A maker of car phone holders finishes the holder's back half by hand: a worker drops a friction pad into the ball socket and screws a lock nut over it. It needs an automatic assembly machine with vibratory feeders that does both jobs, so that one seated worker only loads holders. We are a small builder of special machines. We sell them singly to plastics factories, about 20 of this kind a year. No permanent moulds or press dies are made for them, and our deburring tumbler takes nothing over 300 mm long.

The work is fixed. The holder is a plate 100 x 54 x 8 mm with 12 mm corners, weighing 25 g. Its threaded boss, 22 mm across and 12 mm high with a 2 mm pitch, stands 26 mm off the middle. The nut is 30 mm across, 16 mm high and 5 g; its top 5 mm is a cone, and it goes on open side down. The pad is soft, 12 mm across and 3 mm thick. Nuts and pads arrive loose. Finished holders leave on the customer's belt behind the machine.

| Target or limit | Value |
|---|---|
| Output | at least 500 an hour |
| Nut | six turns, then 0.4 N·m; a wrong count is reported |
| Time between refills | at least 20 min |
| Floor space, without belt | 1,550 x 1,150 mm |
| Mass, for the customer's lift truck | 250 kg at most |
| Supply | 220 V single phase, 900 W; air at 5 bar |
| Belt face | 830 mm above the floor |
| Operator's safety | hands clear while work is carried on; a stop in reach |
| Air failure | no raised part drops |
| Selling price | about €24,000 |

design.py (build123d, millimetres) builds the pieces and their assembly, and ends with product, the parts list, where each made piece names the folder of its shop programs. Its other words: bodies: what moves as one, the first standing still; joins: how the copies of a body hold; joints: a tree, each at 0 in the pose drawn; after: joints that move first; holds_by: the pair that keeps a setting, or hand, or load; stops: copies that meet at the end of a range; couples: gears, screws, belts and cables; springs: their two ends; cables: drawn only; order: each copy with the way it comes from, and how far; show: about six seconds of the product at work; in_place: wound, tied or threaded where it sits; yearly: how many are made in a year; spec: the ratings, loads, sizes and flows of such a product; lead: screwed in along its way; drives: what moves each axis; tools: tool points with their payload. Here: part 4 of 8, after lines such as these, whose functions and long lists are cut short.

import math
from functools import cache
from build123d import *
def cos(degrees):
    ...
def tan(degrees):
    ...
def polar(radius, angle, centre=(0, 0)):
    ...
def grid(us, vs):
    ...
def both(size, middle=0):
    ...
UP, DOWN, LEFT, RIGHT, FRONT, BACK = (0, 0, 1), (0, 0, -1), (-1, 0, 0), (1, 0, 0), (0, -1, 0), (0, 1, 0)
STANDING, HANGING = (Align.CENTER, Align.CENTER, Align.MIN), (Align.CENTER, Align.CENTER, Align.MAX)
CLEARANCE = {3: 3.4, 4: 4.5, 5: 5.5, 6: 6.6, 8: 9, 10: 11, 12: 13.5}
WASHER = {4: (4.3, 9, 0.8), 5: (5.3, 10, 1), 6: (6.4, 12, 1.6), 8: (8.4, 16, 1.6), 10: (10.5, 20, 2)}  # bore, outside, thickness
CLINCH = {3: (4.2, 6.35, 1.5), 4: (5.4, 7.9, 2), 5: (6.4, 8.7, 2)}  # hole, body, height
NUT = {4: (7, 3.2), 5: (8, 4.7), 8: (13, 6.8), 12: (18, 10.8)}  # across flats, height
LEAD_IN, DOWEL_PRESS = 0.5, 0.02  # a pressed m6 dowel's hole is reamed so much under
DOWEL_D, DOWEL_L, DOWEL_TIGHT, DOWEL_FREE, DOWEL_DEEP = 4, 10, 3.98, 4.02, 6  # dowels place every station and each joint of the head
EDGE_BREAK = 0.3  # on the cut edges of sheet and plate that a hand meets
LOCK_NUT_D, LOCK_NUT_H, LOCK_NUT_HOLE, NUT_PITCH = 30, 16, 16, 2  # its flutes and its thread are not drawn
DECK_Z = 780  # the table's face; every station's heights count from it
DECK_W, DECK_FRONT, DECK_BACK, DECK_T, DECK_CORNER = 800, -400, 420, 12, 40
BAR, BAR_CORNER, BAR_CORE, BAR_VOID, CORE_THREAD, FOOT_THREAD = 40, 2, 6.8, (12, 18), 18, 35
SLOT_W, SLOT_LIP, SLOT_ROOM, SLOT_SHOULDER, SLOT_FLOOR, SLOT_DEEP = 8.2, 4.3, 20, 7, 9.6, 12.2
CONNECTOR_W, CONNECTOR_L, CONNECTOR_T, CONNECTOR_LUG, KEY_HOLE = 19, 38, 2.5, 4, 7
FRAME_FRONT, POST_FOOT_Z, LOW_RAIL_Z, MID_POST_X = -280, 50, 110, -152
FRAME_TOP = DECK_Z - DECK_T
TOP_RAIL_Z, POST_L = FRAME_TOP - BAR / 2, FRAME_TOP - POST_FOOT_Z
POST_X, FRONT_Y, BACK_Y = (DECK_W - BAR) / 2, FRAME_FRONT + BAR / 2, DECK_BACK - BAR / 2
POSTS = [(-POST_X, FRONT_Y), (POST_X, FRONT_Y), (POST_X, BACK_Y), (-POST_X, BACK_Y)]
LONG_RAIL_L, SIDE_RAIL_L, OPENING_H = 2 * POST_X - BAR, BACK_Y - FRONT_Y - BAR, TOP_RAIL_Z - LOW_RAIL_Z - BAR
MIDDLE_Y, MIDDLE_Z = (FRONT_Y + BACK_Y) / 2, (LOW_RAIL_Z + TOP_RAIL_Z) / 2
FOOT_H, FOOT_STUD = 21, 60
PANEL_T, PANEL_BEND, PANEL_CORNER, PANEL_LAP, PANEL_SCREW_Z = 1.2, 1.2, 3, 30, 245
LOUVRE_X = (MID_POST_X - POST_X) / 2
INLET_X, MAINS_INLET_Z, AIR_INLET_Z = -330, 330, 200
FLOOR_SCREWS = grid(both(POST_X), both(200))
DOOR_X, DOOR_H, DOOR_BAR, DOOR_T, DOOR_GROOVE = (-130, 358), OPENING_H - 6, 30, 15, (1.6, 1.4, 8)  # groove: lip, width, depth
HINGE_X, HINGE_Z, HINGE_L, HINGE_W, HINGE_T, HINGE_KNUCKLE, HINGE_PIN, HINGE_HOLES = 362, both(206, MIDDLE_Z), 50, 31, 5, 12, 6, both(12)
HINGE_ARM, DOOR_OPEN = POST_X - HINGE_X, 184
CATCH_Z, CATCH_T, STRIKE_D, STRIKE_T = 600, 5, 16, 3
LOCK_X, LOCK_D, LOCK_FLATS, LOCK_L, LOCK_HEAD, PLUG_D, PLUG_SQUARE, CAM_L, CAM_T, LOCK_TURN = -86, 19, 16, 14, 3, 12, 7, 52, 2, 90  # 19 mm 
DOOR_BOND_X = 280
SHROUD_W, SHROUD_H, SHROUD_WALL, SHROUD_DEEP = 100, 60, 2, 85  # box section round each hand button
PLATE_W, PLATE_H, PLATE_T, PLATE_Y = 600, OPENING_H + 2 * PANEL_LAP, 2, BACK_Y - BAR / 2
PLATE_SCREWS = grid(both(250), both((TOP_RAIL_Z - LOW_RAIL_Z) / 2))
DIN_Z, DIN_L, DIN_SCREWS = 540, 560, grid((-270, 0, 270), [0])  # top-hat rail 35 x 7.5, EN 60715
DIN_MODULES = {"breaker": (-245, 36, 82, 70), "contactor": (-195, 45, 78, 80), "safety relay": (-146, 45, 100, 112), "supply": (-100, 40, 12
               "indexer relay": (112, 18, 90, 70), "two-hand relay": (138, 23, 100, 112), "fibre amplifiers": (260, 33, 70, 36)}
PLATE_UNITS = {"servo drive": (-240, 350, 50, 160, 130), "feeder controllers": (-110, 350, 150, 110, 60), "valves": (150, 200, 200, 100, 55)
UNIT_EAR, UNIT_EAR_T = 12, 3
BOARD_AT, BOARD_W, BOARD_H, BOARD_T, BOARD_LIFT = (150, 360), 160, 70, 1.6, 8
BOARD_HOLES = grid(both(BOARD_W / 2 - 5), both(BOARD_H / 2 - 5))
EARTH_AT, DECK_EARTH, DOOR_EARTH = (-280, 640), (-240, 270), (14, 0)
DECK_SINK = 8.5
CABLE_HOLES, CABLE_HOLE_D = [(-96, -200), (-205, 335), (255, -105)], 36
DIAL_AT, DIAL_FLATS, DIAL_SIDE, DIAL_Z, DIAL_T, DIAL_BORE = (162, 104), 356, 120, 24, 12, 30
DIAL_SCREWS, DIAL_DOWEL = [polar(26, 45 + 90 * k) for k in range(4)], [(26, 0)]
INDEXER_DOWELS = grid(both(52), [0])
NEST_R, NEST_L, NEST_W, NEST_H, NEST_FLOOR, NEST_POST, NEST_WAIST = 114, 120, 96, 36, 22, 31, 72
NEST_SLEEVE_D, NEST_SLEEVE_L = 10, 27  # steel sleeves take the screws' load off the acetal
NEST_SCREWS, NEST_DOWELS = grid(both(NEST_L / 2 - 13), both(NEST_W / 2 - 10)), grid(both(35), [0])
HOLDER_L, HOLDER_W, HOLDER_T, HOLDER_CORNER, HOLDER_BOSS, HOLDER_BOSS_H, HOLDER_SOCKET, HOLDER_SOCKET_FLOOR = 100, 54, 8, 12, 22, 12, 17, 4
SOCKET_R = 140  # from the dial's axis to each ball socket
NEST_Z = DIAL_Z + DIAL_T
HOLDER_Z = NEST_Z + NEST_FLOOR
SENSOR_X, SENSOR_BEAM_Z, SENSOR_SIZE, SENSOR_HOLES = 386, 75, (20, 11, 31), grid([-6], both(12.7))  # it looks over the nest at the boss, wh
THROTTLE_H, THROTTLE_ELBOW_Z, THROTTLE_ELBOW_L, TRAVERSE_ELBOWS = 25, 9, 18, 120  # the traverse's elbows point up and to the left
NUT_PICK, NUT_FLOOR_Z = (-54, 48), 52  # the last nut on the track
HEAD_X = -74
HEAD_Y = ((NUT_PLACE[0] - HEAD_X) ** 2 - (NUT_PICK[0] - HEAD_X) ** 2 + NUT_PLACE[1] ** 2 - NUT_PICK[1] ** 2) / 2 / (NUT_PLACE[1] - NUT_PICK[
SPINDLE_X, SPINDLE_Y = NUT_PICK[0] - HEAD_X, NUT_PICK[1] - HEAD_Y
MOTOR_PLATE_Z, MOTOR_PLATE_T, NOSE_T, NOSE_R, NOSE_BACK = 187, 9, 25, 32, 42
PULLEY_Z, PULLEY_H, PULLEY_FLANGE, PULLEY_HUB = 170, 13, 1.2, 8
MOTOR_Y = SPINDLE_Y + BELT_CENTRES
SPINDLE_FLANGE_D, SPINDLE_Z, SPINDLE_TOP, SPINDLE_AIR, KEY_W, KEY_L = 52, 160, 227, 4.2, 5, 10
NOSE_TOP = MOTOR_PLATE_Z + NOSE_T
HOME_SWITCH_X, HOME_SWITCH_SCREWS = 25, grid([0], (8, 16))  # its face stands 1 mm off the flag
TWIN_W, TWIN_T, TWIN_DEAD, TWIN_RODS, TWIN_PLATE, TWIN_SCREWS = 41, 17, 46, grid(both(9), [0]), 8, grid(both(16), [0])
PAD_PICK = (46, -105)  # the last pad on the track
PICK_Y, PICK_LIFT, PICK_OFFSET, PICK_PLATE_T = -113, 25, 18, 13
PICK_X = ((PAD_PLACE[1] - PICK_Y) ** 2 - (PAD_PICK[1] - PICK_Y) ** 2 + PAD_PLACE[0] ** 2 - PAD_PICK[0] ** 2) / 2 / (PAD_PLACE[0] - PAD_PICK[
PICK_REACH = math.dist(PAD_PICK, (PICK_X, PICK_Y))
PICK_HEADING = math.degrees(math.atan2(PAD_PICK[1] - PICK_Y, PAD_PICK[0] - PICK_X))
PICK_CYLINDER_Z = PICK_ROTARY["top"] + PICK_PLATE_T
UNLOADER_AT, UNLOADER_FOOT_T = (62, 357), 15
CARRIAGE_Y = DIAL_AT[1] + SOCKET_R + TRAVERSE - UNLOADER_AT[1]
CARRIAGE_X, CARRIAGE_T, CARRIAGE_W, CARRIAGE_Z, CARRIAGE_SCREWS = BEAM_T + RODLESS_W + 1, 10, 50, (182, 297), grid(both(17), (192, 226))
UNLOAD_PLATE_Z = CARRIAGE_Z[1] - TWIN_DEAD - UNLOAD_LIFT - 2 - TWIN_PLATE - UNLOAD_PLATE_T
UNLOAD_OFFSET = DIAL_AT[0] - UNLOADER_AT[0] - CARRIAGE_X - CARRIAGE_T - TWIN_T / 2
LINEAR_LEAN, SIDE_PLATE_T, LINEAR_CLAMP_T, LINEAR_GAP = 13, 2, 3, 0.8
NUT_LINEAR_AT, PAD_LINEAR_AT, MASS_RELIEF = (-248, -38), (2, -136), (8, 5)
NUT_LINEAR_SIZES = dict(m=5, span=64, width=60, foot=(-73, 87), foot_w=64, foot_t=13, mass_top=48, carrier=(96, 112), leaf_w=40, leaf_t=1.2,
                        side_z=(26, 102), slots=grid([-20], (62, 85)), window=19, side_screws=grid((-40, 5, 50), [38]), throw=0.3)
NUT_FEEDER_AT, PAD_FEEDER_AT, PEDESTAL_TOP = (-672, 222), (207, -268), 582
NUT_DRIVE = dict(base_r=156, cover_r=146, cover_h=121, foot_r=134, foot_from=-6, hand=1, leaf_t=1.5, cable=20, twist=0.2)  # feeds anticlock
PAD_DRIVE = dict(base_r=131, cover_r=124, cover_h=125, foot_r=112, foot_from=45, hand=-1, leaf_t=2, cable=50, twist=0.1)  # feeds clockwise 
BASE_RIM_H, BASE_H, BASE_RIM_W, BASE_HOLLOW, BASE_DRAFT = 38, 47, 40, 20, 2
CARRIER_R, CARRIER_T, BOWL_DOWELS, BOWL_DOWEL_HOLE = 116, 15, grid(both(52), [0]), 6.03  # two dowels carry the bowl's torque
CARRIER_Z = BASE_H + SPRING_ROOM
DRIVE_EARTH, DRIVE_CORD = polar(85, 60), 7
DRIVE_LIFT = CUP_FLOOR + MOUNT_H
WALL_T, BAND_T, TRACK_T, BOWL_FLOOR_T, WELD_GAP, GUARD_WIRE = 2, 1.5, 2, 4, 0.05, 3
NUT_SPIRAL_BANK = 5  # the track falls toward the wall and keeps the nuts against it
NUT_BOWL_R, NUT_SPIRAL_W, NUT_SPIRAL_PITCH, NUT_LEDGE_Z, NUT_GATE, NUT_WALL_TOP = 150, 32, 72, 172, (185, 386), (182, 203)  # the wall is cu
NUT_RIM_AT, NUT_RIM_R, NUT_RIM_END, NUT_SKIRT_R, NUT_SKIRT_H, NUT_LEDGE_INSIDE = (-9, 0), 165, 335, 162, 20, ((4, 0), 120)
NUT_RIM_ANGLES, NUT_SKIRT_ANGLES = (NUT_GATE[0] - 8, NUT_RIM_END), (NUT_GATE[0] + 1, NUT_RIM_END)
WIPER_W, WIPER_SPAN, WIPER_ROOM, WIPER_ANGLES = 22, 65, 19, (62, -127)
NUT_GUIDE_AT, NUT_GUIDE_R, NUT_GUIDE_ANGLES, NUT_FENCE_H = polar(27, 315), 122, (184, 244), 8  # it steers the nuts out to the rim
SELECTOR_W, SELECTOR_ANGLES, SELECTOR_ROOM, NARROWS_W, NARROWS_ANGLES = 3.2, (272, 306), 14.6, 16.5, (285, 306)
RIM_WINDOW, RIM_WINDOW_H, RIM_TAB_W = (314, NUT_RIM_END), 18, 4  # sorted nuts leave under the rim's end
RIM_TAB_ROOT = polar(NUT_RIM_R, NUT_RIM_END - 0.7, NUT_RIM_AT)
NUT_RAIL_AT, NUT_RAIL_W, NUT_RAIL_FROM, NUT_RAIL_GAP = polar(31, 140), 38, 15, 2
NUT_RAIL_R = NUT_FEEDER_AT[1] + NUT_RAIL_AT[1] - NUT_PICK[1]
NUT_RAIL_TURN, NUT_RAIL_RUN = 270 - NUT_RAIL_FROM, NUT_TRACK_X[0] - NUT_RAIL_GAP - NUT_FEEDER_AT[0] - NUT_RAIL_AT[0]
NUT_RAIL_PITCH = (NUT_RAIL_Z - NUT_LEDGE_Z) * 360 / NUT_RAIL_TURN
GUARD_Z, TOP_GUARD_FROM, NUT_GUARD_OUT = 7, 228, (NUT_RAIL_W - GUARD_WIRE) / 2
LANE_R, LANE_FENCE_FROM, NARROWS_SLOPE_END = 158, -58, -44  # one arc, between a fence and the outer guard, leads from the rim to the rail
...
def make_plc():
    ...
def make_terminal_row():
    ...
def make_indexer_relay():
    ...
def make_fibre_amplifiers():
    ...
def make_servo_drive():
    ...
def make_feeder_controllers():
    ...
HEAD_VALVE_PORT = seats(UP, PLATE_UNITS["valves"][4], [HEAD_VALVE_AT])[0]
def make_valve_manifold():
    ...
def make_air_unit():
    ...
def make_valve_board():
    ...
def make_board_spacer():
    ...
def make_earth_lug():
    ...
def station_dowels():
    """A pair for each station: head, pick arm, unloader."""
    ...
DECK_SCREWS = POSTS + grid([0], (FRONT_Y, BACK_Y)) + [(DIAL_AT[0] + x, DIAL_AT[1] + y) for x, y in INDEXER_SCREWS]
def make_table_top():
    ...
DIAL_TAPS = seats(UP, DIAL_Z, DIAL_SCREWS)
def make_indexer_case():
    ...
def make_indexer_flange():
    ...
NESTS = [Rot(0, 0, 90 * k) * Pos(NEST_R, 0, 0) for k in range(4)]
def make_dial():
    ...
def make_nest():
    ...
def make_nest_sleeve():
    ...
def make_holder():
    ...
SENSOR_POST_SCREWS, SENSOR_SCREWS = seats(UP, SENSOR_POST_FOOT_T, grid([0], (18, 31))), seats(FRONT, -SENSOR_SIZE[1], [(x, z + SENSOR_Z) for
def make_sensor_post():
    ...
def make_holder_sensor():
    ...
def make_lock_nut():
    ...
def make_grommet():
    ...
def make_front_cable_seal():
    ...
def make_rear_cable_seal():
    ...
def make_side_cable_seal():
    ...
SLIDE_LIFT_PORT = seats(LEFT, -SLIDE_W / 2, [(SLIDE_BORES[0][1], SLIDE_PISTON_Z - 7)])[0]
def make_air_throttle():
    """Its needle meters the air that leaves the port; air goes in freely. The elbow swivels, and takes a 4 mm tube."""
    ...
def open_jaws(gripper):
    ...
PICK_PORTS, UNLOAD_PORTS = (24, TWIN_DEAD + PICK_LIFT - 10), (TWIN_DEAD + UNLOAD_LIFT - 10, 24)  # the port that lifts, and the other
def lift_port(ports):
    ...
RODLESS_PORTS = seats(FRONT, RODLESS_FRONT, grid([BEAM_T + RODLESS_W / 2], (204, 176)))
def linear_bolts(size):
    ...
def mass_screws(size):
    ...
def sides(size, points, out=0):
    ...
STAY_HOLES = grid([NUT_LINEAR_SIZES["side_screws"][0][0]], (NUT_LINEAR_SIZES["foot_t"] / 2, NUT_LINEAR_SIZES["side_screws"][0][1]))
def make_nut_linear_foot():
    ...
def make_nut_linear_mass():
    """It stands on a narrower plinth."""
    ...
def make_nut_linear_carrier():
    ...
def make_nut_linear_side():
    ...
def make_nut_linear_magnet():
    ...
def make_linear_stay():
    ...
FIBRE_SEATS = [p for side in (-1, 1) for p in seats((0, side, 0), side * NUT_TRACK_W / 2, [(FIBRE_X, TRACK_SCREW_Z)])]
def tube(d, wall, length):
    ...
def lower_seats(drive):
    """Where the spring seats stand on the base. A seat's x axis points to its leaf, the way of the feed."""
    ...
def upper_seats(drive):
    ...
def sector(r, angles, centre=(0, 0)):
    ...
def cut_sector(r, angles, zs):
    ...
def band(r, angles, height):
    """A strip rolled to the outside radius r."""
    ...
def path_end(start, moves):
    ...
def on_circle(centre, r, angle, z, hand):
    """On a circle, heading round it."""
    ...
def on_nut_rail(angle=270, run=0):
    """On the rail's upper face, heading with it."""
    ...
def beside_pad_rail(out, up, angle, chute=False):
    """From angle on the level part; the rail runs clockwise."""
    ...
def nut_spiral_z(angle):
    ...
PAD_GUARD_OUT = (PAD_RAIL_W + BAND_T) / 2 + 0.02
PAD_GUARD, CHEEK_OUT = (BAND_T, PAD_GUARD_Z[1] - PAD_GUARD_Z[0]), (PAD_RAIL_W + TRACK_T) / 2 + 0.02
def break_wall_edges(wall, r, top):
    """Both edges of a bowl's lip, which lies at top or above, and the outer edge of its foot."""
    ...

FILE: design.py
@cache
def make_nut_ledge():
    """From the spiral's end along the rim, over the narrows and out through the rim's window to the rail."""
    inside, rim, lane = NUT_LEDGE_INSIDE[1], NUT_RIM_R - BAND_T - WELD_GAP, LANE_FENCE_R - BAND_T - 1
    narrows, fence = rim - NARROWS_W, polar(lane, NARROWS_SLOPE_END, LANE_AT)
    with BuildSketch() as way_out:
        add(sector(LANE_R + NUT_RAIL_W / 2, (LANE_FENCE_FROM - 20, NUT_RAIL_FROM), LANE_AT))
        add(sector(2 * NUT_RIM_R, (RIM_WINDOW[0] + 0.02, RIM_WINDOW[0] + 90), NUT_RIM_AT), mode=Mode.INTERSECT)
    with BuildPart() as ledge:
        with BuildSketch():
            add(sector(rim, (NUT_GATE[0] - 10, NUT_RIM_END), NUT_RIM_AT))
            add(sector(2 * NUT_RIM_R, (NUT_GATE[0], 360)), mode=Mode.INTERSECT)
            add(way_out.sketch)
            with Locations(NUT_LEDGE_INSIDE[0]):
                Circle(inside, mode=Mode.SUBTRACT)
            add(sector(narrows, NARROWS_ANGLES, NUT_RIM_AT), mode=Mode.SUBTRACT)
            add(outline([NUT_RIM_AT, polar(narrows, NARROWS_ANGLES[1], NUT_RIM_AT), fence, LANE_AT]), mode=Mode.SUBTRACT)  # the narrows end in a slope, on which no nut catches
            add(sector(lane, (NARROWS_SLOPE_END, NUT_RAIL_FROM + 30), LANE_AT), mode=Mode.SUBTRACT)
        extrude(amount=TRACK_T)
    return dressed(ledge.part)


@cache
def make_nut_rim():
    with BuildPart() as rim:
        add(band(NUT_RIM_R, NUT_RIM_ANGLES, NUT_WALL_TOP[1] - NUT_LEDGE_Z + TRACK_T))
        cut_sector(2 * NUT_RIM_R, (RIM_WINDOW[0], RIM_WINDOW[1] + 1), (0, TRACK_T + RIM_WINDOW_H))
    return dressed(rim.part)


@cache
def make_nut_skirt():
    return dressed(band(NUT_SKIRT_R, NUT_SKIRT_ANGLES, NUT_SKIRT_H))


@cache
def make_nut_guide():
    return band(NUT_GUIDE_R, NUT_GUIDE_ANGLES, NUT_FENCE_H)


@cache
def make_lane_fence():
    return band(LANE_FENCE_R, (LANE_FENCE_FROM, NUT_RAIL_FROM - 0.02), NUT_FENCE_H)


@cache
def make_rim_tab():
    """It bridges the lane from the rim's end, and cradles the outer guard. Drawn about the lane's centre, from the ledge's face."""
    root, leg, top = math.dist(RIM_TAB_ROOT, LANE_AT) + WELD_GAP, LANE_R + NUT_RAIL_W / 2 + WELD_GAP, NUT_WALL_TOP[1] - NUT_LEDGE_Z - 2
    with BuildPart() as bridge:
        with BuildSketch(Plane.XZ):
            Polygon((root, RIM_WINDOW_H), (leg - 5, RIM_WINDOW_H), (leg, RIM_WINDOW_H - 5), (leg, -TRACK_T), (leg + RIM_TAB_W, -TRACK_T), (leg + RIM_TAB_W, RIM_WINDOW_H - 2), (root, top), align=None)
            with Locations((LANE_R + NUT_GUARD_OUT, GUARD_Z)):
                Rectangle(GUARD_WIRE, GUARD_WIRE + 4, align=(Align.MIN, Align.CENTER))
                Circle(GUARD_WIRE / 2 + WELD_GAP, mode=Mode.SUBTRACT)
        extrude(amount=TRACK_T, dir=BACK)
    return bridge.part


def to_nut_wall(place):
    """How far the bowl's wall lies to the left of place, across the thickness of a hoop."""
    reach = []
    for x in (0, *both(HOOP_T / 2)):
        at, way = Vector(*spot(place, x, 0, 0)[:2]), Plane(place).y_dir
        reach.append(-at.dot(way) - math.sqrt(at.dot(way) ** 2 - at.dot(at) + NUT_BOWL_R ** 2))
    return min(reach)


def rail_hoop(reach=0, gusset=0):
    """It bridges the rail and carries both guards; its arm reaches the bowl's wall."""
    inside, (leg, bar) = NUT_RAIL_W / 2 + WELD_GAP, HOOP_BAR
    out, top, foot = inside + leg, HOOP_ROOM + bar, -TRACK_T - 4
    arm = [(out, foot + 2), (reach, foot + 2), (reach, top + gusset), (out, top)] if gusset else [(out, foot, 2), (out, 2), (reach, 2), (reach, 14), (out, 14), (out, top, 6)] if reach else [(out, foot, 2), (out, top, 6)]
    with BuildPart() as hoop:
        extrude(outline([(inside, foot), *arm, (-out, top, 6), (-out, foot, 2), (-inside, foot), (-inside, HOOP_ROOM, 3), (inside, HOOP_ROOM, 3)], Plane.YZ), HOOP_T / 2, both=True)
    return hoop.part


@cache
def make_plain_hoop():
    return rail_hoop()


@cache
def make_short_hoop():
    return rail_hoop(to_nut_wall(on_nut_rail(SHORT_HOOPS[0])))


@cache
def make_long_hoop():
    return rail_hoop(to_nut_wall(on_nut_rail(LONG_HOOPS[0])))


@cache
def make_middle_hoop():
    return rail_hoop(to_nut_wall(on_nut_rail(MIDDLE_HOOP)))


@cache
def make_gusset_hoop():
    return rail_hoop(to_nut_wall(on_nut_rail(run=GUSSET_HOOP_X)), HOOP_GUSSET)


@cache
def make_pad_bowl_wall():
    with BuildPart() as wall:
        add(tube(2 * PAD_BOWL_R, WALL_T, PAD_BOWL_H))
        cut_sector(2 * PAD_BOWL_R, PAD_GATE, (PAD_LEDGE_Z - TRACK_T, PAD_BOWL_H))
        cut_sector(2 * PAD_BOWL_R, *RETURN_WINDOW)
        break_wall_edges(wall, PAD_BOWL_R, PAD_BOWL_H)
    return wall.part


@cache
def make_pad_ledge():
    with BuildPart() as ledge:
        with BuildSketch():
            with Locations(PAD_RIM_AT):
                Circle(PAD_RIM_R - BAND_T - WELD_GAP)
            add(sector(2 * PAD_RIM_R, (PAD_RAIL_FROM, PAD_GATE[1])), mode=Mode.INTERSECT)
            with Locations(PAD_LEDGE_INSIDE[0]):
                Circle(PAD_LEDGE_INSIDE[1], mode=Mode.SUBTRACT)
            add(sector(PAD_BOWL_R + WELD_GAP, (0, PAD_GATE[0] + 0.1)), mode=Mode.SUBTRACT)
            add(sector(PAD_NARROWS_R, (PAD_NARROWS_END, PAD_GATE[1] + 1)), mode=Mode.SUBTRACT)
            add(outline([(0, 0), polar(PAD_NARROWS_R, PAD_NARROWS_END), polar(PAD_LEDGE_INSIDE[1], PAD_GUIDE_ANGLES[1] + 1, PAD_LEDGE_INSIDE[0])]), mode=Mode.SUBTRACT)
        extrude(amount=TRACK_T)
    return ledge.part


@cache
def make_pad_rim():
    return dressed(band(PAD_RIM_R, PAD_RIM_ANGLES, PAD_RIM_H))


@cache
def make_pad_guide():
    return band(PAD_GUIDE_R, PAD_GUIDE_ANGLES, PAD_GUIDE_H)


CHUTE_EYE = path_end(Pos(), [("tip", -CHUTE_SLOPE, CHUTE_BEND), ("feed", CHUTE_EYE_RUN)]) * Pos(0, 0, 2.2)


@cache
def make_chute_cheek():
    """Drawn from the chute's top, in the plane of its slope."""
    lines = []
    for up in (PAD_GUARD_Z[1], -CHEEK_BELOW):
        over, under = CHUTE_BEND * tan(CHUTE_SLOPE / 2) + up * tan(CHUTE_SLOPE / 2), CHUTE_BEND * tan(CHUTE_SLOPE / 2) - up * tan(CHUTE_SLOPE / 2)
        end = CHUTE_END_Y - PAD_FEEDER_AT[1] - CHUTE_Y
        lines.append([(0, up), (over + 0.01, up, CHUTE_BEND + up), (end - under - 0.01, up - CHUTE_DROP, CHUTE_BEND - up), (end, up - CHUTE_DROP)])
    with BuildPart() as cheek:
        extrude(outline(lines[0] + lines[1][::-1], Plane.XZ), TRACK_T / 2, both=True)
        drilled([CHUTE_EYE * Pos(0, TRACK_T / 2, 0) * Rot(-90, 0, 0)], 4, TRACK_T)  # tapped for the fibre sensor
    return cheek.part


@cache
def make_cover_clip():
    """It stands on both guards and holds the cover between them."""
    w, down = PAD_GUARD_OUT + BAND_T / 2, PAD_GUARD_Z[1] - PAD_COVER_Z - BAND_T
    with BuildPart() as clip:
        extrude(outline([(-w, 0), (-3, 0), (-3, -down), (3, -down), (3, 0), (w, 0), (w, CLIP_H, 3), (-w, CLIP_H, 3)], Plane.YZ), HOOP_T / 2, both=True)
    return clip.part


def strip_between(length, height):
    with BuildPart() as strip:
        block((0, length), (0, BAND_T), (0, height))
    return strip.part


@cache
def make_chute_stay():
    reach = PAD_RAIL_R / cos(PAD_RAIL_LEAVES - CHUTE_STAY_ANGLE) - PAD_BOWL_R + 4
    with BuildPart() as stay:
        extrude(outline([(0, 0), (reach, 0), (reach, -CHUTE_STAY_H / 2, 4), (0, -CHUTE_STAY_H)], Plane.XZ), TRACK_T / 2, both=True)
    return stay.part


@cache
def make_chute_gusset():
    cheek, (front, back) = PAD_PICK[0] - PAD_FEEDER_AT[0] + CHEEK_OUT + TRACK_T / 2, CHUTE_GUSSET_Y
    with BuildPart() as gusset:
        with BuildSketch():
            add(outline([(cheek, front), (cheek + 36, front - CHUTE_GUSSET_FLARE), (cheek + 36, back + CHUTE_GUSSET_FLARE), (cheek, back)]))
            Circle(PAD_BOWL_R + WELD_GAP, mode=Mode.SUBTRACT)
        extrude(amount=TRACK_T)
    return gusset.part


@cache
def make_pan_wall():
    return dressed(band(PAN_R, PAN_ANGLES, PAN_Z[1] - PAN_Z[0]))


PAN_FRONT, PAN_BACK = (polar(PAN_R - BAND_T - WELD_GAP, a, PAN_AT) for a in PAN_ANGLES)
PAN_ROOTS = polar(PAD_BOWL_R + WELD_GAP, PAN_MEETS), polar(PAD_BOWL_R + WELD_GAP, PAN_ANGLES[1] - 5)


@cache
def make_pan_floor():
    with BuildPart() as floor:
        with BuildSketch():
            with BuildLine():
                Line(PAN_ROOTS[0], PAN_FRONT)
                ThreePointArc(PAN_FRONT, polar(PAN_R - BAND_T - WELD_GAP, 0, PAN_AT), PAN_BACK)
                Line(PAN_BACK, PAN_ROOTS[1])
                ThreePointArc(PAN_ROOTS[1], (PAD_BOWL_R + WELD_GAP, 0), PAN_ROOTS[0])
            make_face()
        extrude(amount=TRACK_T)
    return floor.part


@cache
def make_pan_front():
    """It steers the rejected pads into the window."""
    return strip_between(math.dist(PAN_FRONT, PAN_ROOTS[0]) - 2, PAN_END_TOP - PAN_Z[0])


@cache
def make_pan_back():
    return strip_between(math.dist(PAN_BACK, PAN_ROOTS[1]) - 0.2, PAN_Z[1] - PAN_Z[0])


COLUMN_FOOT_SCREWS = seats(UP, COLUMN_FLANGE_T, [polar(42, 45 + 90 * k) for k in range(4)])
CONTROLLER_SCREWS = seats(UP, CONTROLLER_FOOT_T, [(x, side * (CONTROLLER_L + CONTROLLER_EAR) / 2) for x, side in ((-33, -1), (-33, 1), (33, 1))])
CONTROLLER_CORDS = seats(FRONT, -CONTROLLER_L / 2, [(22, 35), (20, 14)])


def column_socket(flange_d, flange_t, collar_d, height):
    """The tube stands on its shoulder."""
    way, bore, flange, collar = COLUMN_BORE / 2, COLUMN_D / 2 + 0.1, flange_d / 2, collar_d / 2
    return turned([(way, 0), (flange - LEAD_IN, 0), (flange, LEAD_IN), (flange, flange_t - LEAD_IN), (flange - LEAD_IN, flange_t), (collar, flange_t), (collar, height - LEAD_IN), (collar - LEAD_IN, height),
                   (bore + LEAD_IN, height), (bore, height - LEAD_IN), (bore, COLUMN_SHOULDER), (way, COLUMN_SHOULDER)])


@cache
def make_column_foot():
    with BuildPart() as foot:
        revolve(column_socket(COLUMN_FOOT_D, COLUMN_FLANGE_T, COLUMN_COLLAR_D, COLUMN_COLLAR_H))
        drilled(COLUMN_FOOT_SCREWS, CLEARANCE[6], COLUMN_FLANGE_T)
    return foot.part


@cache
def make_column_head():
    with BuildPart() as head:
        revolve(column_socket(COLUMN_HEAD_D, COLUMN_SHOULDER, COLUMN_SLEEVE_D, COLUMN_SLEEVE_H))
        drilled(seats(UP, COLUMN_SHOULDER, BOX_SCREWS), CLEARANCE[5], COLUMN_SHOULDER)
    return head.part


@cache
def make_column_tube():
    return tube(COLUMN_D, COLUMN_WALL, COLUMN_TOP - 2 * COLUMN_SHOULDER)


@cache
def make_box_front():
    """Floor, front and roof."""
    section = [(depth - BOX_DEEP / 2, z + BOX_H / 2, *r) for z, depth, *r in channel(BOX_H, BOX_DEEP - BOX_T, BOX_T, BOX_T)]
    with BuildPart() as front:
        extrude(outline(section, Plane.YZ), BOX_W / 2 - BOX_T, both=True)
        fillet(front.edges().filter_by(Axis.Z).group_by(Axis.Y)[-1], 2)
        drilled(seats(DOWN, 0, BOX_SCREWS), CLINCH[5][0], BOX_T)
        drilled(seats(DOWN, 0, [(0, 0)]), COLUMN_BORE, BOX_T)
        drilled(seats(FRONT, -BOX_DEEP / 2, BUTTONS), BUTTON_HOLE, BOX_T)
        block(both(SCREEN_CUT[0] / 2, SCREEN_AT[0]), both(BOX_T, -BOX_DEEP / 2), both(SCREEN_CUT[1] / 2, SCREEN_AT[1]), Mode.SUBTRACT)
    return front.part


BOX_LID_SEAT = seats(BACK, BOX_DEEP / 2, [(0, BOX_H / 2)])[0]


@cache
def make_box_back():
    """Back and both sides."""
    with BuildPart() as back:
        extrude(outline([(x, BOX_DEEP / 2 - depth, *r) for x, depth, *r in channel(BOX_W, BOX_DEEP, BOX_T, BOX_T)]), BOX_H, dir=UP)
        sides = back.faces().filter_by(Axis.X).sort_by(Axis.X)
        front = [edge for side in (sides[0], sides[-1]) for edge in side.edges().group_by(Axis.Y)[0]]
        fillet(front + [edge for end in back.faces().filter_by(Axis.Z) for edge in end.edges()], EDGE_BREAK)
        with BuildSketch(Plane(BOX_LID_SEAT)):
            RectangleRounded(*BOX_HATCH, HATCH_CORNER)
        extrude(amount=-BOX_T, mode=Mode.SUBTRACT)
        drilled([BOX_LID_SEAT * Pos(*p) for p in BOX_LID_SCREWS], CLINCH[4][0], BOX_T)
    return back.part


@cache
def make_box_lid():
    """It shuts the hatch through which the panel and the buttons are fixed and wired."""
    return flat_panel(*BOX_LID, BOX_T, [(CLEARANCE[4], BOX_LID_SCREWS)])


@cache
def make_clinch_nut(m):
    hole, body, height = CLINCH[m]
    with BuildPart() as nut:
        Cylinder(body / 2, height, align=STANDING)
        Cylinder(hole / 2, 0.9, align=HANGING)
        Hole(m / 2)
    return nut.part


@cache
def make_touch_panel():
    w, h = SCREEN_CUT
    with BuildPart() as panel:
        with BuildSketch():
            RectangleRounded(w + 2 * SCREEN_BEZEL, h + 2 * SCREEN_BEZEL, 4)
        extrude(amount=5)
        block(both(w / 2 - 0.2), both(h / 2 - 0.2), (-SCREEN_DEEP, 0))
        block(both(w / 2 - 12), both(h / 2 - 6), (4.5, 5), Mode.SUBTRACT)  # screen
    return panel.part


def push_button(head):
    """For a 22 mm hole; its contact block clips on behind."""
    with BuildPart() as button:
        revolve(turned([(0, -45), (11, -45), (11, 0), (14.5, 0), *head]))
    return button.part


@cache
def make_stop_button():
    return push_button([(14.5, 10), (10, 10), (10, 18), (20, 20), (20, 28, 4), (0, 31)])


@cache
def make_start_button():
    return push_button([(14.5, 11, 2), (12, 11), (12, 10), (0, 10)])


@cache
def make_hand_button():
    """Its collar keeps a knee off it."""
    return push_button([(14.5, 1), (20, 2), (20, 20), (18, 20), (18, 10), (0, 10)])


@cache
def make_button_shroud():
    """A hand button lies deeper in it than a thumb reaches, and the fingers that press it can't point at the dial."""
    with BuildPart() as shroud:
        with BuildSketch():
            RectangleRounded(SHROUD_W, SHROUD_H, 2 * SHROUD_WALL)
            RectangleRounded(SHROUD_W - 2 * SHROUD_WALL, SHROUD_H - 2 * SHROUD_WALL, SHROUD_WALL, mode=Mode.SUBTRACT)
        extrude(amount=SHROUD_DEEP)
        chamfer(shroud.edges().group_by(Axis.Z)[-1], EDGE_BREAK)
    return shroud.part


@cache
def make_main_switch():
    with BuildPart() as switch:
        add(push_button([(14.5, 4), (22, 4), (22, 16), (0, 16)]))
        with BuildSketch():
            RectangleRounded(64, 64, 4)
        extrude(amount=4)
        block(both(5), both(21), (16, 32))  # handle
        drilled(seats(RIGHT, 5, [(12, 24)]), 8, 10)  # for a padlock
    return switch.part


@cache
def make_controller_case():
    with BuildPart() as case:
        block(both(CONTROLLER_W / 2), both(CONTROLLER_L / 2), (0, CONTROLLER_H))
        fillet(case.edges().filter_by(Axis.Y).group_by(Axis.Z)[-1], 4)
        with BuildSketch():
            RectangleRounded(CONTROLLER_W, CONTROLLER_L + 2 * CONTROLLER_EAR, 3)
        extrude(amount=CONTROLLER_FOOT_T)
        drilled(CONTROLLER_SCREWS, CLEARANCE[4], CONTROLLER_FOOT_T)
        bosses(seats(FRONT, -CONTROLLER_L / 2, grid(both(CONTROLLER_W / 2 - 4), (9, CONTROLLER_H - 5))), 4, 1)  # end plate screws
    return case.part


@cache
def make_controller_keypad():
    with BuildPart() as keypad:
        with BuildSketch():
            RectangleRounded(60, 62, 3)
        extrude(amount=0.8)
        with Locations(*[(x, y, 0.8) for x, y in [(18, -20), (18, -6), (-18, -20), (-2, -20), (-18, -6), (-18, 8)]]):
            Box(12, 9, 0.4, align=STANDING)  # keys
        block((-2, 26), (4, 20), (0.5, 0.8), Mode.SUBTRACT)  # display
    return keypad.part


@cache
def make_controller_rocker():
    with BuildPart() as rocker:
        block(both(12), both(15), (0, 2))
        extrude(outline([(-11, 2), (11, 2), (11, 4), (0, 4), (-11, 7)], Plane.YZ), 8.5, both=True)
    return rocker.part


@cache
def make_controller_glands():
    """Fuse holder and two cord grips, on their common insert."""
    face = -CONTROLLER_L / 2
    with BuildPart() as glands:
        block((-4, 30), (face - 0.5, face), (8, 40))
        bosses(seats(FRONT, face, [(1, 22)]), 14, 9)
        for place in CONTROLLER_CORDS:
            bosses([place], 19, 14)
            with Locations(place * Pos(0, 0, 14)):
                Cone(5.5, 4, BOOT_L, align=STANDING)
            for k in range(6):
                bosses([place * Pos(0, 0, 14 + k * BOOT_L / 6)], 14 - 0.7 * k, BOOT_L / 10)  # the boot's ribs
    return glands.part


@cache
def make_controller_plug():
    """It takes the run signal."""
    with BuildPart() as plug:
        block(both(10), both(7), (0, 18))
        fillet(plug.edges().filter_by(Axis.Z), 2)
        drilled(seats(BACK, 7, grid(both(5), [10])), 3.5, 2)  # terminal screws
    return plug.part


@cache
def make_cable_clip():
    with BuildPart() as clip:
        with BuildSketch():
            RectangleRounded(22, 15, 3)
        extrude(amount=CABLE_CLIP_T + 5)
        drilled([Pos(0, 0, CABLE_CLIP_T + 5)], 9, 5)
        Hole(CLEARANCE[4] / 2)
    return clip.part


@cache
def make_cable_gland():
    with BuildPart() as gland:
        revolve(turned([(4.1, -9), (10, -9), (10, 0), (12, 0), (12, 18), (8, 24), (4.1, 24)]))
        with BuildSketch():
            RegularPolygon(12, 6, major_radius=False)
            Circle(10, mode=Mode.SUBTRACT)
        extrude(amount=5)
    return gland.part


@cache
def make_gland_nut():
    with BuildPart() as nut:
        with BuildSketch():
            RegularPolygon(13, 6, major_radius=False)
            Circle(10, mode=Mode.SUBTRACT)
        extrude(amount=-5)
    return nut.part


DECK = Pos(0, 0, DECK_Z)
POST_PLACES = [Pos(x, y, POST_FOOT_Z) * Rot(0, 0, 90 * k) for k, (x, y) in enumerate(POSTS)]
FRONT_RAILS = [Plane((-LONG_RAIL_L / 2, FRONT_Y, z), x_dir=way, z_dir=RIGHT).location for z, way in ((LOW_RAIL_Z, FRONT), (TOP_RAIL_Z, BACK))]
MID_JOINTS = [p for place in FRONT_RAILS for p in raised(moved_to(place, MID_POST_JOINT), SLOT_LIP - BAR)]
CORNER_JOINTS = [p for place in POST_PLACES for p in raised(moved_to(place, post_joints()), SLOT_LIP - BAR)]
BACK_RAILS = seats(RIGHT, -LONG_RAIL_L / 2, grid([BACK_Y], (LOW_RAIL_Z, TOP_RAIL_Z)))
SIDE_RAILS = seats(BACK, FRONT_Y + BAR / 2, grid(both(POST_X), (LOW_RAIL_Z, TOP_RAIL_Z)))
SIDE_PANELS = [Plane((side * DECK_W / 2, MIDDLE_Y, MIDDLE_Z), x_dir=(0, side, 0), z_dir=(side, 0, 0)).location for side in (-1, 1)]
BACK_PANEL = Plane((0, DECK_BACK, MIDDLE_Z), x_dir=LEFT, z_dir=BACK).location
*HAND_BUTTONS, LOAD_STOP, MAIN_SWITCH = [SIDE_PANELS[1] * Pos(*p, PANEL_T) for p in SWITCH_HOLES]
CABINET_FLOOR = Pos(0, MIDDLE_Y, LOW_RAIL_Z - BAR / 2 - PANEL_T)
SIDE_SEATS = [panel * Pos(*p) for panel in SIDE_PANELS for p in SIDE_PANEL_SCREWS]
BACK_SEATS = [BACK_PANEL * Pos(*p) for p in BACK_PANEL_SCREWS]
FLOOR_SEATS = seats(DOWN, LOW_RAIL_Z - BAR / 2, [(x, y + MIDDLE_Y) for x, y in FLOOR_SCREWS])
LOUVRE_SEATS = [p for way, x in ((RIGHT, BAR / 2 - POST_X), (LEFT, MID_POST_X - BAR / 2)) for p in seats(way, x, grid([FRONT_Y], both(PANEL_SCREW_Z, MIDDLE_Z)))]
DECK_SLOT_SEATS = seats(UP, FRAME_TOP, grid([0], (FRONT_Y, BACK_Y)))
HINGES = [Pos(HINGE_X, FRAME_FRONT - HINGE_KNUCKLE / 2, z) for z in HINGE_Z]
HINGE_POST_SEATS, HINGE_DOOR_SEATS = (seats(FRONT, FRAME_FRONT, [(x, z + dz) for z in HINGE_Z for dz in HINGE_HOLES]) for x in both(-HINGE_ARM, HINGE_X))
CATCH_STILE, HINGE_STILE = Pos(DOOR_X[0], FRAME_FRONT, MIDDLE_Z), Pos(DOOR_X[1], FRAME_FRONT, MIDDLE_Z) * Rot(0, 180, 0)
DOOR_MIDDLE = Pos(sum(DOOR_X) / 2, FRAME_FRONT, MIDDLE_Z)
DOOR_LUG = HINGE_STILE * seats(BACK, DOOR_T, [DOOR_EARTH])[0] * Rot(0, 0, 90)
DOOR_LOCK, DOOR_BOND = seats(FRONT, FRAME_FRONT + DOOR_GROOVE[0] + 0.1, grid((LOCK_X, DOOR_BOND_X), [MIDDLE_Z]))
PANEL_LUG = DOOR_BOND * Pos(0, 0, -PANEL_T) * Rot(180, 0, 0)
CATCH = Pos(MID_POST_X + BAR / 2, FRONT_Y, CATCH_Z)

PLATE_SEATS = seats(FRONT, PLATE_Y, [(x, z + MIDDLE_Z) for x, z in PLATE_SCREWS])


def on_plate(x, z, out=0):
    return seats(FRONT, PLATE_Y - PLATE_T - out, [(x, z)])[0]


DIAL, DECK_LUG = DECK * Pos(*DIAL_AT), DECK * seats(DOWN, -DECK_T, [DECK_EARTH])[0]
NEST_PLACES = moved_to(DIAL * Pos(0, 0, NEST_Z), NESTS)
SENSOR_POST = DECK * Pos(SENSOR_X, DIAL_AT[1] + SENSOR_SIZE[1] / 2)
HEAD = DECK * Pos(HEAD_X, HEAD_Y)
HEAD_BASE = HEAD * Rot(0, 0, 90)
SPINDLE, SERVO = HEAD * Pos(SPINDLE_X, SPINDLE_Y), HEAD * Pos(SPINDLE_X, MOTOR_Y, MOTOR_PLATE_Z + MOTOR_PLATE_T)
MOTOR_PULLEY = HEAD * Pos(SPINDLE_X, MOTOR_Y, PULLEY_Z)
NUT_GRIPPER = SPINDLE * Pos(0, 0, SPINDLE_Z)
NUT_JAWS = open_jaws(NUT_GRIPPER)
HOME_SWITCH = SPINDLE * Pos(HOME_SWITCH_X, 0, NOSE_TOP)
PICK_BASE = DECK * Pos(PICK_X, PICK_Y)
PICK = PICK_BASE * Rot(0, 0, PICK_HEADING)
PICK_CYLINDER, VACUUM_TUBE = PICK * Pos(PICK_OFFSET, 0, PICK_CYLINDER_Z), PICK * Pos(PICK_REACH, 0, 0)
UNLOADER = DECK * Pos(*UNLOADER_AT)
CARRIAGE = UNLOADER * Pos(CARRIAGE_X, CARRIAGE_Y)
UNLOAD_CYLINDER = CARRIAGE * Plane((CARRIAGE_T + TWIN_T / 2, 0, CARRIAGE_Z[1]), x_dir=BACK, z_dir=DOWN).location
UNLOAD_GRIPPER = CARRIAGE * Pos(CARRIAGE_T + TWIN_T / 2 + UNLOAD_OFFSET, 0, UNLOAD_PLATE_Z)
UNLOAD_JAWS = open_jaws(UNLOAD_GRIPPER)
HEAD_CHECK, PICK_CHECK, UNLOAD_CHECK = HEAD * SLIDE_LIFT_PORT * Rot(0, 0, 180), PICK_CYLINDER * lift_port(PICK_PORTS), UNLOAD_CYLINDER * lift_port(UNLOAD_PORTS)
HEAD_THROTTLE = on_plate(*PLATE_UNITS["valves"][:2]) * HEAD_VALVE_PORT * Rot(0, 0, 90)
TRAVERSE_THROTTLES = [UNLOADER * port * Rot(0, 0, TRAVERSE_ELBOWS) for port in RODLESS_PORTS]
NUT_LINEAR, PAD_LINEAR = DECK * Pos(*NUT_LINEAR_AT), DECK * Pos(*PAD_LINEAR_AT) * Rot(0, 0, 90)
NUT_TRACK = DECK * Pos(0, NUT_PICK[1])
TOP_PLATE = NUT_LINEAR * Pos(0, 0, NUT_LINEAR_SIZES["carrier"][1])
FIBRE_BRACKETS = [NUT_TRACK * seat * Rot(0, 0, turn) for seat, turn in zip(FIBRE_SEATS, (0, 180))]
PEDESTAL = Pos(*NUT_FEEDER_AT)
PAD_STAND, NUT_STAND = DECK * Pos(*PAD_FEEDER_AT), Pos(*NUT_FEEDER_AT, PEDESTAL_TOP)
PAD_FEEDER, NUT_FEEDER = PAD_STAND * Pos(0, 0, DRIVE_LIFT), NUT_STAND * Pos(0, 0, DRIVE_LIFT)
PAD_BOWL, NUT_BOWL = (feeder * Pos(0, 0, CARRIER_Z + CARRIER_T) for feeder in (PAD_FEEDER, NUT_FEEDER))
PAD_LOWER, PAD_UPPER = moved_to(PAD_FEEDER, lower_seats(PAD_DRIVE)), moved_to(PAD_FEEDER, upper_seats(PAD_DRIVE))
NUT_LOWER, NUT_UPPER = moved_to(NUT_FEEDER, lower_seats(NUT_DRIVE)), moved_to(NUT_FEEDER, upper_seats(NUT_DRIVE))
BOWLS = (NUT_BOWL, PAD_BOWL)
NUT_LUG, PAD_LUG = (feeder * Pos(*DRIVE_EARTH, BASE_H) for feeder in (NUT_FEEDER, PAD_FEEDER))
WIPERS = [Rot(0, 0, a) * Pos(0, 0, nut_spiral_z(a) + WIPER_ROOM) * Rot(math.degrees(math.atan2(NUT_SPIRAL_PITCH, 2 * math.pi * NUT_BOWL_R)), 0, 0) for a in WIPER_ANGLES]
CHUTE = PAD_BOWL * path_end(*beside_pad_rail(0, 0, 0))
CHUTE_SLOPE_START = path_end(CHUTE, [("tip", -CHUTE_SLOPE, CHUTE_BEND)])
CLIPS = raised([PAD_BOWL * beside_pad_rail(BAND_T, 0, CLIP_ANGLE)[0], path_end(PAD_BOWL * beside_pad_rail(0, 0, PAD_RAIL_LEAVES)[0], [("feed", CLIP_RUN + 40)]),
                *[CHUTE_SLOPE_START * Pos(run, 0, 0) for run in CLIP_SLOPES]], PAD_GUARD_Z[1])


CHUTE_EYES = [CHUTE * CHUTE_EYE * Rot(-90 * side, 0, 0) * Pos(0, 0, CHEEK_OUT + TRACK_T / 2) for side in (1, -1)]


def toward(start, end, z):
    return Plane((*start, z), x_dir=(end[0] - start[0], end[1] - start[1], 0), z_dir=UP).location


def climbing(place, pitch, r, lift=0.15):
    """place, tilted to lie on a helical track."""
    return place * Rot(0, -math.degrees(math.atan2(pitch, 2 * math.pi * r)), 0) * Pos(0, 0, lift)


NUT_QUEUE = LOCK_NUT_D + 1
NUTS_ON_RAIL = [on_nut_rail(run=NUT_RAIL_RUN - (k + 0.5) * NUT_QUEUE) for k in range(7)]
NUT_SLOPE_ANGLES = (262, 243, 233, 222, 212, 192, 182, 172, 162, 21)
NUTS_ON_SLOPE = [climbing(on_nut_rail(a), NUT_RAIL_PITCH, NUT_RAIL_R) for a in NUT_SLOPE_ANGLES]
NUT_SPIRAL_ANGLES = (35, 52, 66, 80, 94, 108, 128, 150)
NUTS_ON_SPIRAL = [climbing(on_circle((0, 0), 132, a, nut_spiral_z(a), 1), NUT_SPIRAL_PITCH, 132, 0.09) * Rot(NUT_SPIRAL_BANK, 0, 0) for a in NUT_SPIRAL_ANGLES]
NUTS_ON_LEDGE = [Pos(*p, NUT_LEDGE_Z) for p in [(-150, -38)] + [polar(LANE_R, a, LANE_AT) for a in (-26, -14, -2)]]
PADS_ON_SPIRAL = [climbing(on_circle((0, 0), 113, a, PAD_LEDGE_Z - (a + 360 - PAD_GATE[1]) * PAD_SPIRAL_PITCH / 360, -1), PAD_SPIRAL_PITCH, 113, 0.02) for a in (30, 42, 55, 63, 75, 90, 105, 122)]
COLUMN, CONTROLLER = DECK * Pos(*COLUMN_AT), DECK * Pos(*CONTROLLER_AT) * Rot(0, 0, CONTROLLER_TURN)
BOX = COLUMN * Pos(0, 0, COLUMN_TOP) * Rot(0, 0, BOX_TURN)
CONTROLLER_PLUG = CONTROLLER * seats(BACK, CONTROLLER_L / 2, [CONTROLLER_PLUG_AT])[0] * Rot(0, 0, 180)
SCREEN, STOP_BUTTON, START_BUTTON, RESET_BUTTON = moved_to(BOX, seats(FRONT, -BOX_DEEP / 2, [SCREEN_AT, *BUTTONS]))
CABLE_CLIPS = [DECK * Pos(*p) for p in CABLE_CLIPS_AT]
INLETS = seats(BACK, DECK_BACK + PANEL_T, grid([INLET_X], (MAINS_INLET_Z, AIR_INLET_Z)))

if __name__ == "__main__":
    assembly = Compound(children=[
        # Frame
        POST_PLACES[0] * make_corner_post(),  # Corner post-1
        *[place * make_corner_post() for place in POST_PLACES[1:]],  # Corner post
        *[p * make_slot_nut(5) for p in in_slots(SIDE_SEATS + BACK_SEATS + LOUVRE_SEATS[:2] + HINGE_POST_SEATS, True)],  # Slot nut M5
        *[place * make_side_rail() for place in SIDE_RAILS],  # Side rail
        *[p * make_slot_nut(5) for p in in_slots(FLOOR_SEATS, True)],  # Slot nut M5
        Pos(MID_POST_X, FRONT_Y, LOW_RAIL_Z + BAR / 2) * make_mid_post(),  # Mid post-1
        *[p * make_slot_nut(5) for p in in_slots(LOUVRE_SEATS[2:] + raised(moved_to(CATCH, CATCH_SCREWS), -CATCH_T), True)],  # Slot nut M5
        *[place * make_front_rail() for place in FRONT_RAILS],  # Front rail
        *[p * make_frame_connector() for p in MID_JOINTS],  # Frame connector
        *[p * make_button_screw(8, 20) for p in raised(MID_JOINTS, CONNECTOR_T)],  # Button screw M8x20
        in_slots(DECK_SLOT_SEATS)[0] * make_slot_nut(8),  # Slot nut M8-1
        *[place * make_back_rail() for place in BACK_RAILS],  # Back rail
        in_slots(DECK_SLOT_SEATS)[1] * make_slot_nut(8),  # Slot nut M8-2
        *[p * make_slot_nut(5) for p in in_slots(PLATE_SEATS)],  # Slot nut M5
        *[p * make_frame_connector() for p in CORNER_JOINTS],  # Frame connector
        *[p * make_button_screw(8, 20) for p in raised(CORNER_JOINTS, CONNECTOR_T)],  # Button screw M8x20
        CABINET_FLOOR * make_cabinet_floor(),  # Cabinet floor-1
        *[p * make_button_screw(5, 12) for p in raised(FLOOR_SEATS, PANEL_T)],  # Button screw M5x12
        *[Pos(x, y, FOOT_H) * make_cabinet_foot() for x, y in POSTS],  # Cabinet foot
        *[Pos(x, y, POST_FOOT_Z - NUT[8][1]) * make_nut(8) for x, y in POSTS],  # Nut M8
        Pos(LOUVRE_X, FRAME_FRONT, MIDDLE_Z) * make_louvre_panel(),  # Louvre panel-1
        *[p * make_button_screw(5, 12) for p in raised(LOUVRE_SEATS, PANEL_T + 0.05)],  # Button screw M5x12
        # Controls
        on_plate(0, MIDDLE_Z, -PLATE_T) * make_mounting_plate(),  # Mounting plate-1
        *[on_plate(0, MIDDLE_Z, -PLATE_T) * p * make_clinch_nut(4) for p in seats(DOWN, 0, PLATE_NUTS[4])],  # Clinch nut M4
        *[on_plate(0, MIDDLE_Z, -PLATE_T) * p * make_clinch_nut(3) for p in seats(DOWN, 0, PLATE_NUTS[3])],  # Clinch nut M3
        on_plate(0, DIN_Z) * make_din_rail(),  # DIN rail-1
        *[on_plate(x, DIN_Z, 1) * make_button_screw(4, 6) for x, _ in DIN_SCREWS],  # Button screw M4x6
        on_plate(DIN_MODULES["breaker"][0], DIN_Z) * make_breaker(),  # Breaker-1
        on_plate(DIN_MODULES["contactor"][0], DIN_Z) * make_contactor(),  # Contactor-1
        on_plate(DIN_MODULES["safety relay"][0], DIN_Z) * make_safety_relay(),  # Safety relay-1
        on_plate(DIN_MODULES["supply"][0], DIN_Z) * make_power_supply(),  # Power supply-1
        on_plate(DIN_MODULES["plc"][0], DIN_Z) * make_plc(),  # PLC-1
        on_plate(DIN_MODULES["indexer relay"][0], DIN_Z) * make_indexer_relay(),  # Indexer relay-1
        on_plate(DIN_MODULES["two-hand relay"][0], DIN_Z) * make_two_hand_relay(),  # Two-hand relay-1
        on_plate(DIN_MODULES["terminals"][0], DIN_Z) * make_terminal_row(),  # Terminal row-1
        on_plate(DIN_MODULES["fibre amplifiers"][0], DIN_Z) * make_fibre_amplifiers(),  # Fibre amplifiers-1
        on_plate(*PLATE_UNITS["servo drive"][:2]) * make_servo_drive(),  # Servo drive-1
        on_plate(*PLATE_UNITS["feeder controllers"][:2]) * make_feeder_controllers(),  # Feeder controllers-1
        on_plate(*PLATE_UNITS["valves"][:2]) * make_valve_manifold(),  # Valve manifold-1
        HEAD_THROTTLE * make_air_throttle(),  # Air throttle-1
        on_plate(*PLATE_UNITS["air unit"][:2]) * make_air_unit(),  # Air unit-1
        *[on_plate(x + u, z + v, UNIT_EAR_T) * make_screw(4, 8) for name, (x, z, *_) in PLATE_UNITS.items() for u, v in unit_ears(name)],  # Screw M4x8
        *[on_plate(*BOARD_AT) * Pos(*p) * make_board_spacer() for p in BOARD_HOLES],  # Board spacer
        on_plate(*BOARD_AT, BOARD_LIFT) * make_valve_board(),  # Valve board-1
        *[on_plate(*BOARD_AT, BOARD_LIFT + BOARD_T) * Pos(*p) * make_screw(3, 14) for p in BOARD_HOLES],  # Screw M3x14
        on_plate(*EARTH_AT) * make_earth_lug(),  # Earth lug-1
        on_plate(*EARTH_AT, 1) * make_washer(4),  # Toothed washer-1
        on_plate(*EARTH_AT, 1 + WASHER[4][2]) * make_button_screw(4, 8),  # Button screw M4x8-1
        *[p * make_button_screw(5, 12) for p in raised(PLATE_SEATS, PLATE_T)],  # Button screw M5x12
        # Table top, indexer and dial
        DECK * make_table_top(),  # Table top-1
        DECK_LUG * make_earth_lug(),  # Earth lug-2
        DECK_LUG * Pos(0, 0, 1) * make_washer(4),  # Toothed washer-2
        DECK_LUG * Pos(0, 0, 1 + WASHER[4][2]) * make_button_screw(4, 8),  # Button screw M4x8-2
        DIAL * Pos(*INDEXER_DOWELS[0], -DECK_T - 8) * make_dowel(6, 16),  # Dowel 6x16-1
        DIAL * second_pin(seats(DOWN, -DECK_T, INDEXER_DOWELS)) * make_diamond_pin(6, 16),  # Diamond pin 6x16-1
        DIAL * make_indexer_case(),  # Indexer case-1
        DIAL * make_indexer_flange(),  # Indexer flange-1
        *[DECK * p * make_screw(8, 16) for p in seats(UP, -DECK_SINK, DECK_SCREWS[6:])],  # Screw M8x16
        *[DECK * p * make_screw(8, 16) for p in seats(UP, -DECK_SINK, DECK_SCREWS[:4])],  # Screw M8x16
        *[DECK * p * make_screw(8, 14) for p in seats(UP, -DECK_SINK, DECK_SCREWS[4:6])],  # Screw M8x14
        *[DECK * Pos(*p) * make_grommet() for p in CABLE_HOLES],  # Grommet
        DECK * Pos(*CABLE_HOLES[0]) * make_front_cable_seal(),  # Front cable seal-1
        DECK * Pos(*CABLE_HOLES[1]) * make_rear_cable_seal(),  # Rear cable seal-1
        DECK * Pos(*CABLE_HOLES[2]) * make_side_cable_seal(),  # Side cable seal-1
        *[p * make_dowel(DOWEL_D, DOWEL_L) for p in across_seam([pair[0] for pair in station_dowels()[:2]] + station_dowels()[2])],  # Dowel 4x10
        *[second_pin(pair) * make_diamond_pin(DOWEL_D, DOWEL_L) for pair in station_dowels()[:2]],  # Diamond pin 4x10
        DIAL * Pos(0, 0, DIAL_Z) * make_dial(),  # Dial-1
        DIAL * Pos(*DIAL_DOWEL[0], DIAL_Z - 10) * make_dowel(5, 20),  # Dowel 5x20-1
        *[DIAL * p * make_screw(6, 16) for p in raised(DIAL_TAPS, DIAL_T - 7)],  # Screw M6x16
        *[nest * Pos(x, y, -10) * make_dowel(5, 20) for nest in NEST_PLACES for x, y in NEST_DOWELS],  # Dowel 5x20
        *[nest * make_nest() for nest in NEST_PLACES],  # Nest
        *[nest * p * make_nest_sleeve() for nest in NEST_PLACES for p in seats(UP, 0, NEST_SCREWS)],  # Nest sleeve
        *[nest * p * make_washer(6) for nest in NEST_PLACES for p in seats(UP, NEST_SLEEVE_L, NEST_SCREWS)],  # Washer M6
        *[nest * p * make_screw(6, 40) for nest in NEST_PLACES for p in seats(UP, NEST_SLEEVE_L + WASHER[6][2], NEST_SCREWS)],  # Screw M6x40
        *[nest * Pos(0, 0, NEST_FLOOR) * make_holder() for nest in NEST_PLACES],  # Holder
        DIAL * Pos(0, SOCKET_R, HOLDER_Z + HOLDER_T) * make_lock_nut(),  # Lock nut-1
        SENSOR_POST * make_sensor_post(),  # Sensor post-1
        *[SENSOR_POST * p * make_screw(5, 16) for p in SENSOR_POST_SCREWS],  # Screw M5x16
        SENSOR_POST * make_holder_sensor(),  # Holder sensor-1
        *[SENSOR_POST * p * make_screw(3, 18) for p in SENSOR_SCREWS],  # Screw M3x18
        # Nut linear feeder
        NUT_LINEAR * make_nut_linear_foot(),  # Nut linear foot-1
        *[NUT_LINEAR * p * make_screw(5, 22) for p in linear_bolts(NUT_LINEAR_SIZES)],  # Screw M5x22
        NUT_LINEAR * make_nut_linear_mass(),  # Nut linear mass-1
        *[NUT_LINEAR * p * make_screw(5, 40) for p in seats(UP, NUT_LINEAR_SIZES["mass_top"] - 7, mass_screws(NUT_LINEAR_SIZES))],  # Screw M5x40
        NUT_LINEAR * make_nut_linear_magnet(),  # Nut linear magnet-1
        NUT_LINEAR * Pos(0, -NUT_LINEAR_SIZES["width"] / 2, 0) * Rot(90, 0, 0) * make_nut_linear_side(),  # Nut linear side-1
        NUT_LINEAR * Pos(0, NUT_LINEAR_SIZES["width"] / 2 + SIDE_PLATE_T, 0) * Rot(90, 0, 0) * make_nut_linear_side(),  # Nut linear side-2
        *[NUT_LINEAR * p * make_washer(5) for p in sides(NUT_LINEAR_SIZES, NUT_LINEAR_SIZES["slots"], SIDE_PLATE_T)],  # Washer M5
        *[NUT_LINEAR * p * make_screw(5, 12) for p in sides(NUT_LINEAR_SIZES, NUT_LINEAR_SIZES["slots"], SIDE_PLATE_T + WASHER[5][2])],  # Screw M5x12
        *[NUT_LINEAR * p * make_screw(5, 10) for p in sides(NUT_LINEAR_SIZES, NUT_LINEAR_SIZES["side_screws"], SIDE_PLATE_T)[1:]],  # Screw M5x10
        NUT_LINEAR * Pos(0, -NUT_LINEAR_SIZES["foot_w"] / 2, 0) * Rot(90, 0, 0) * make_linear_stay(),  # Linear stay-1
        *[NUT_LINEAR * p * make_button_screw(5, 10) for p in seats(FRONT, -NUT_LINEAR_SIZES["foot_w"] / 2 - SIDE_PLATE_T, STAY_HOLES)],  # Button screw M5x10
        NUT_LINEAR * make_nut_linear_carrier(),  # Nut linear carrier-1
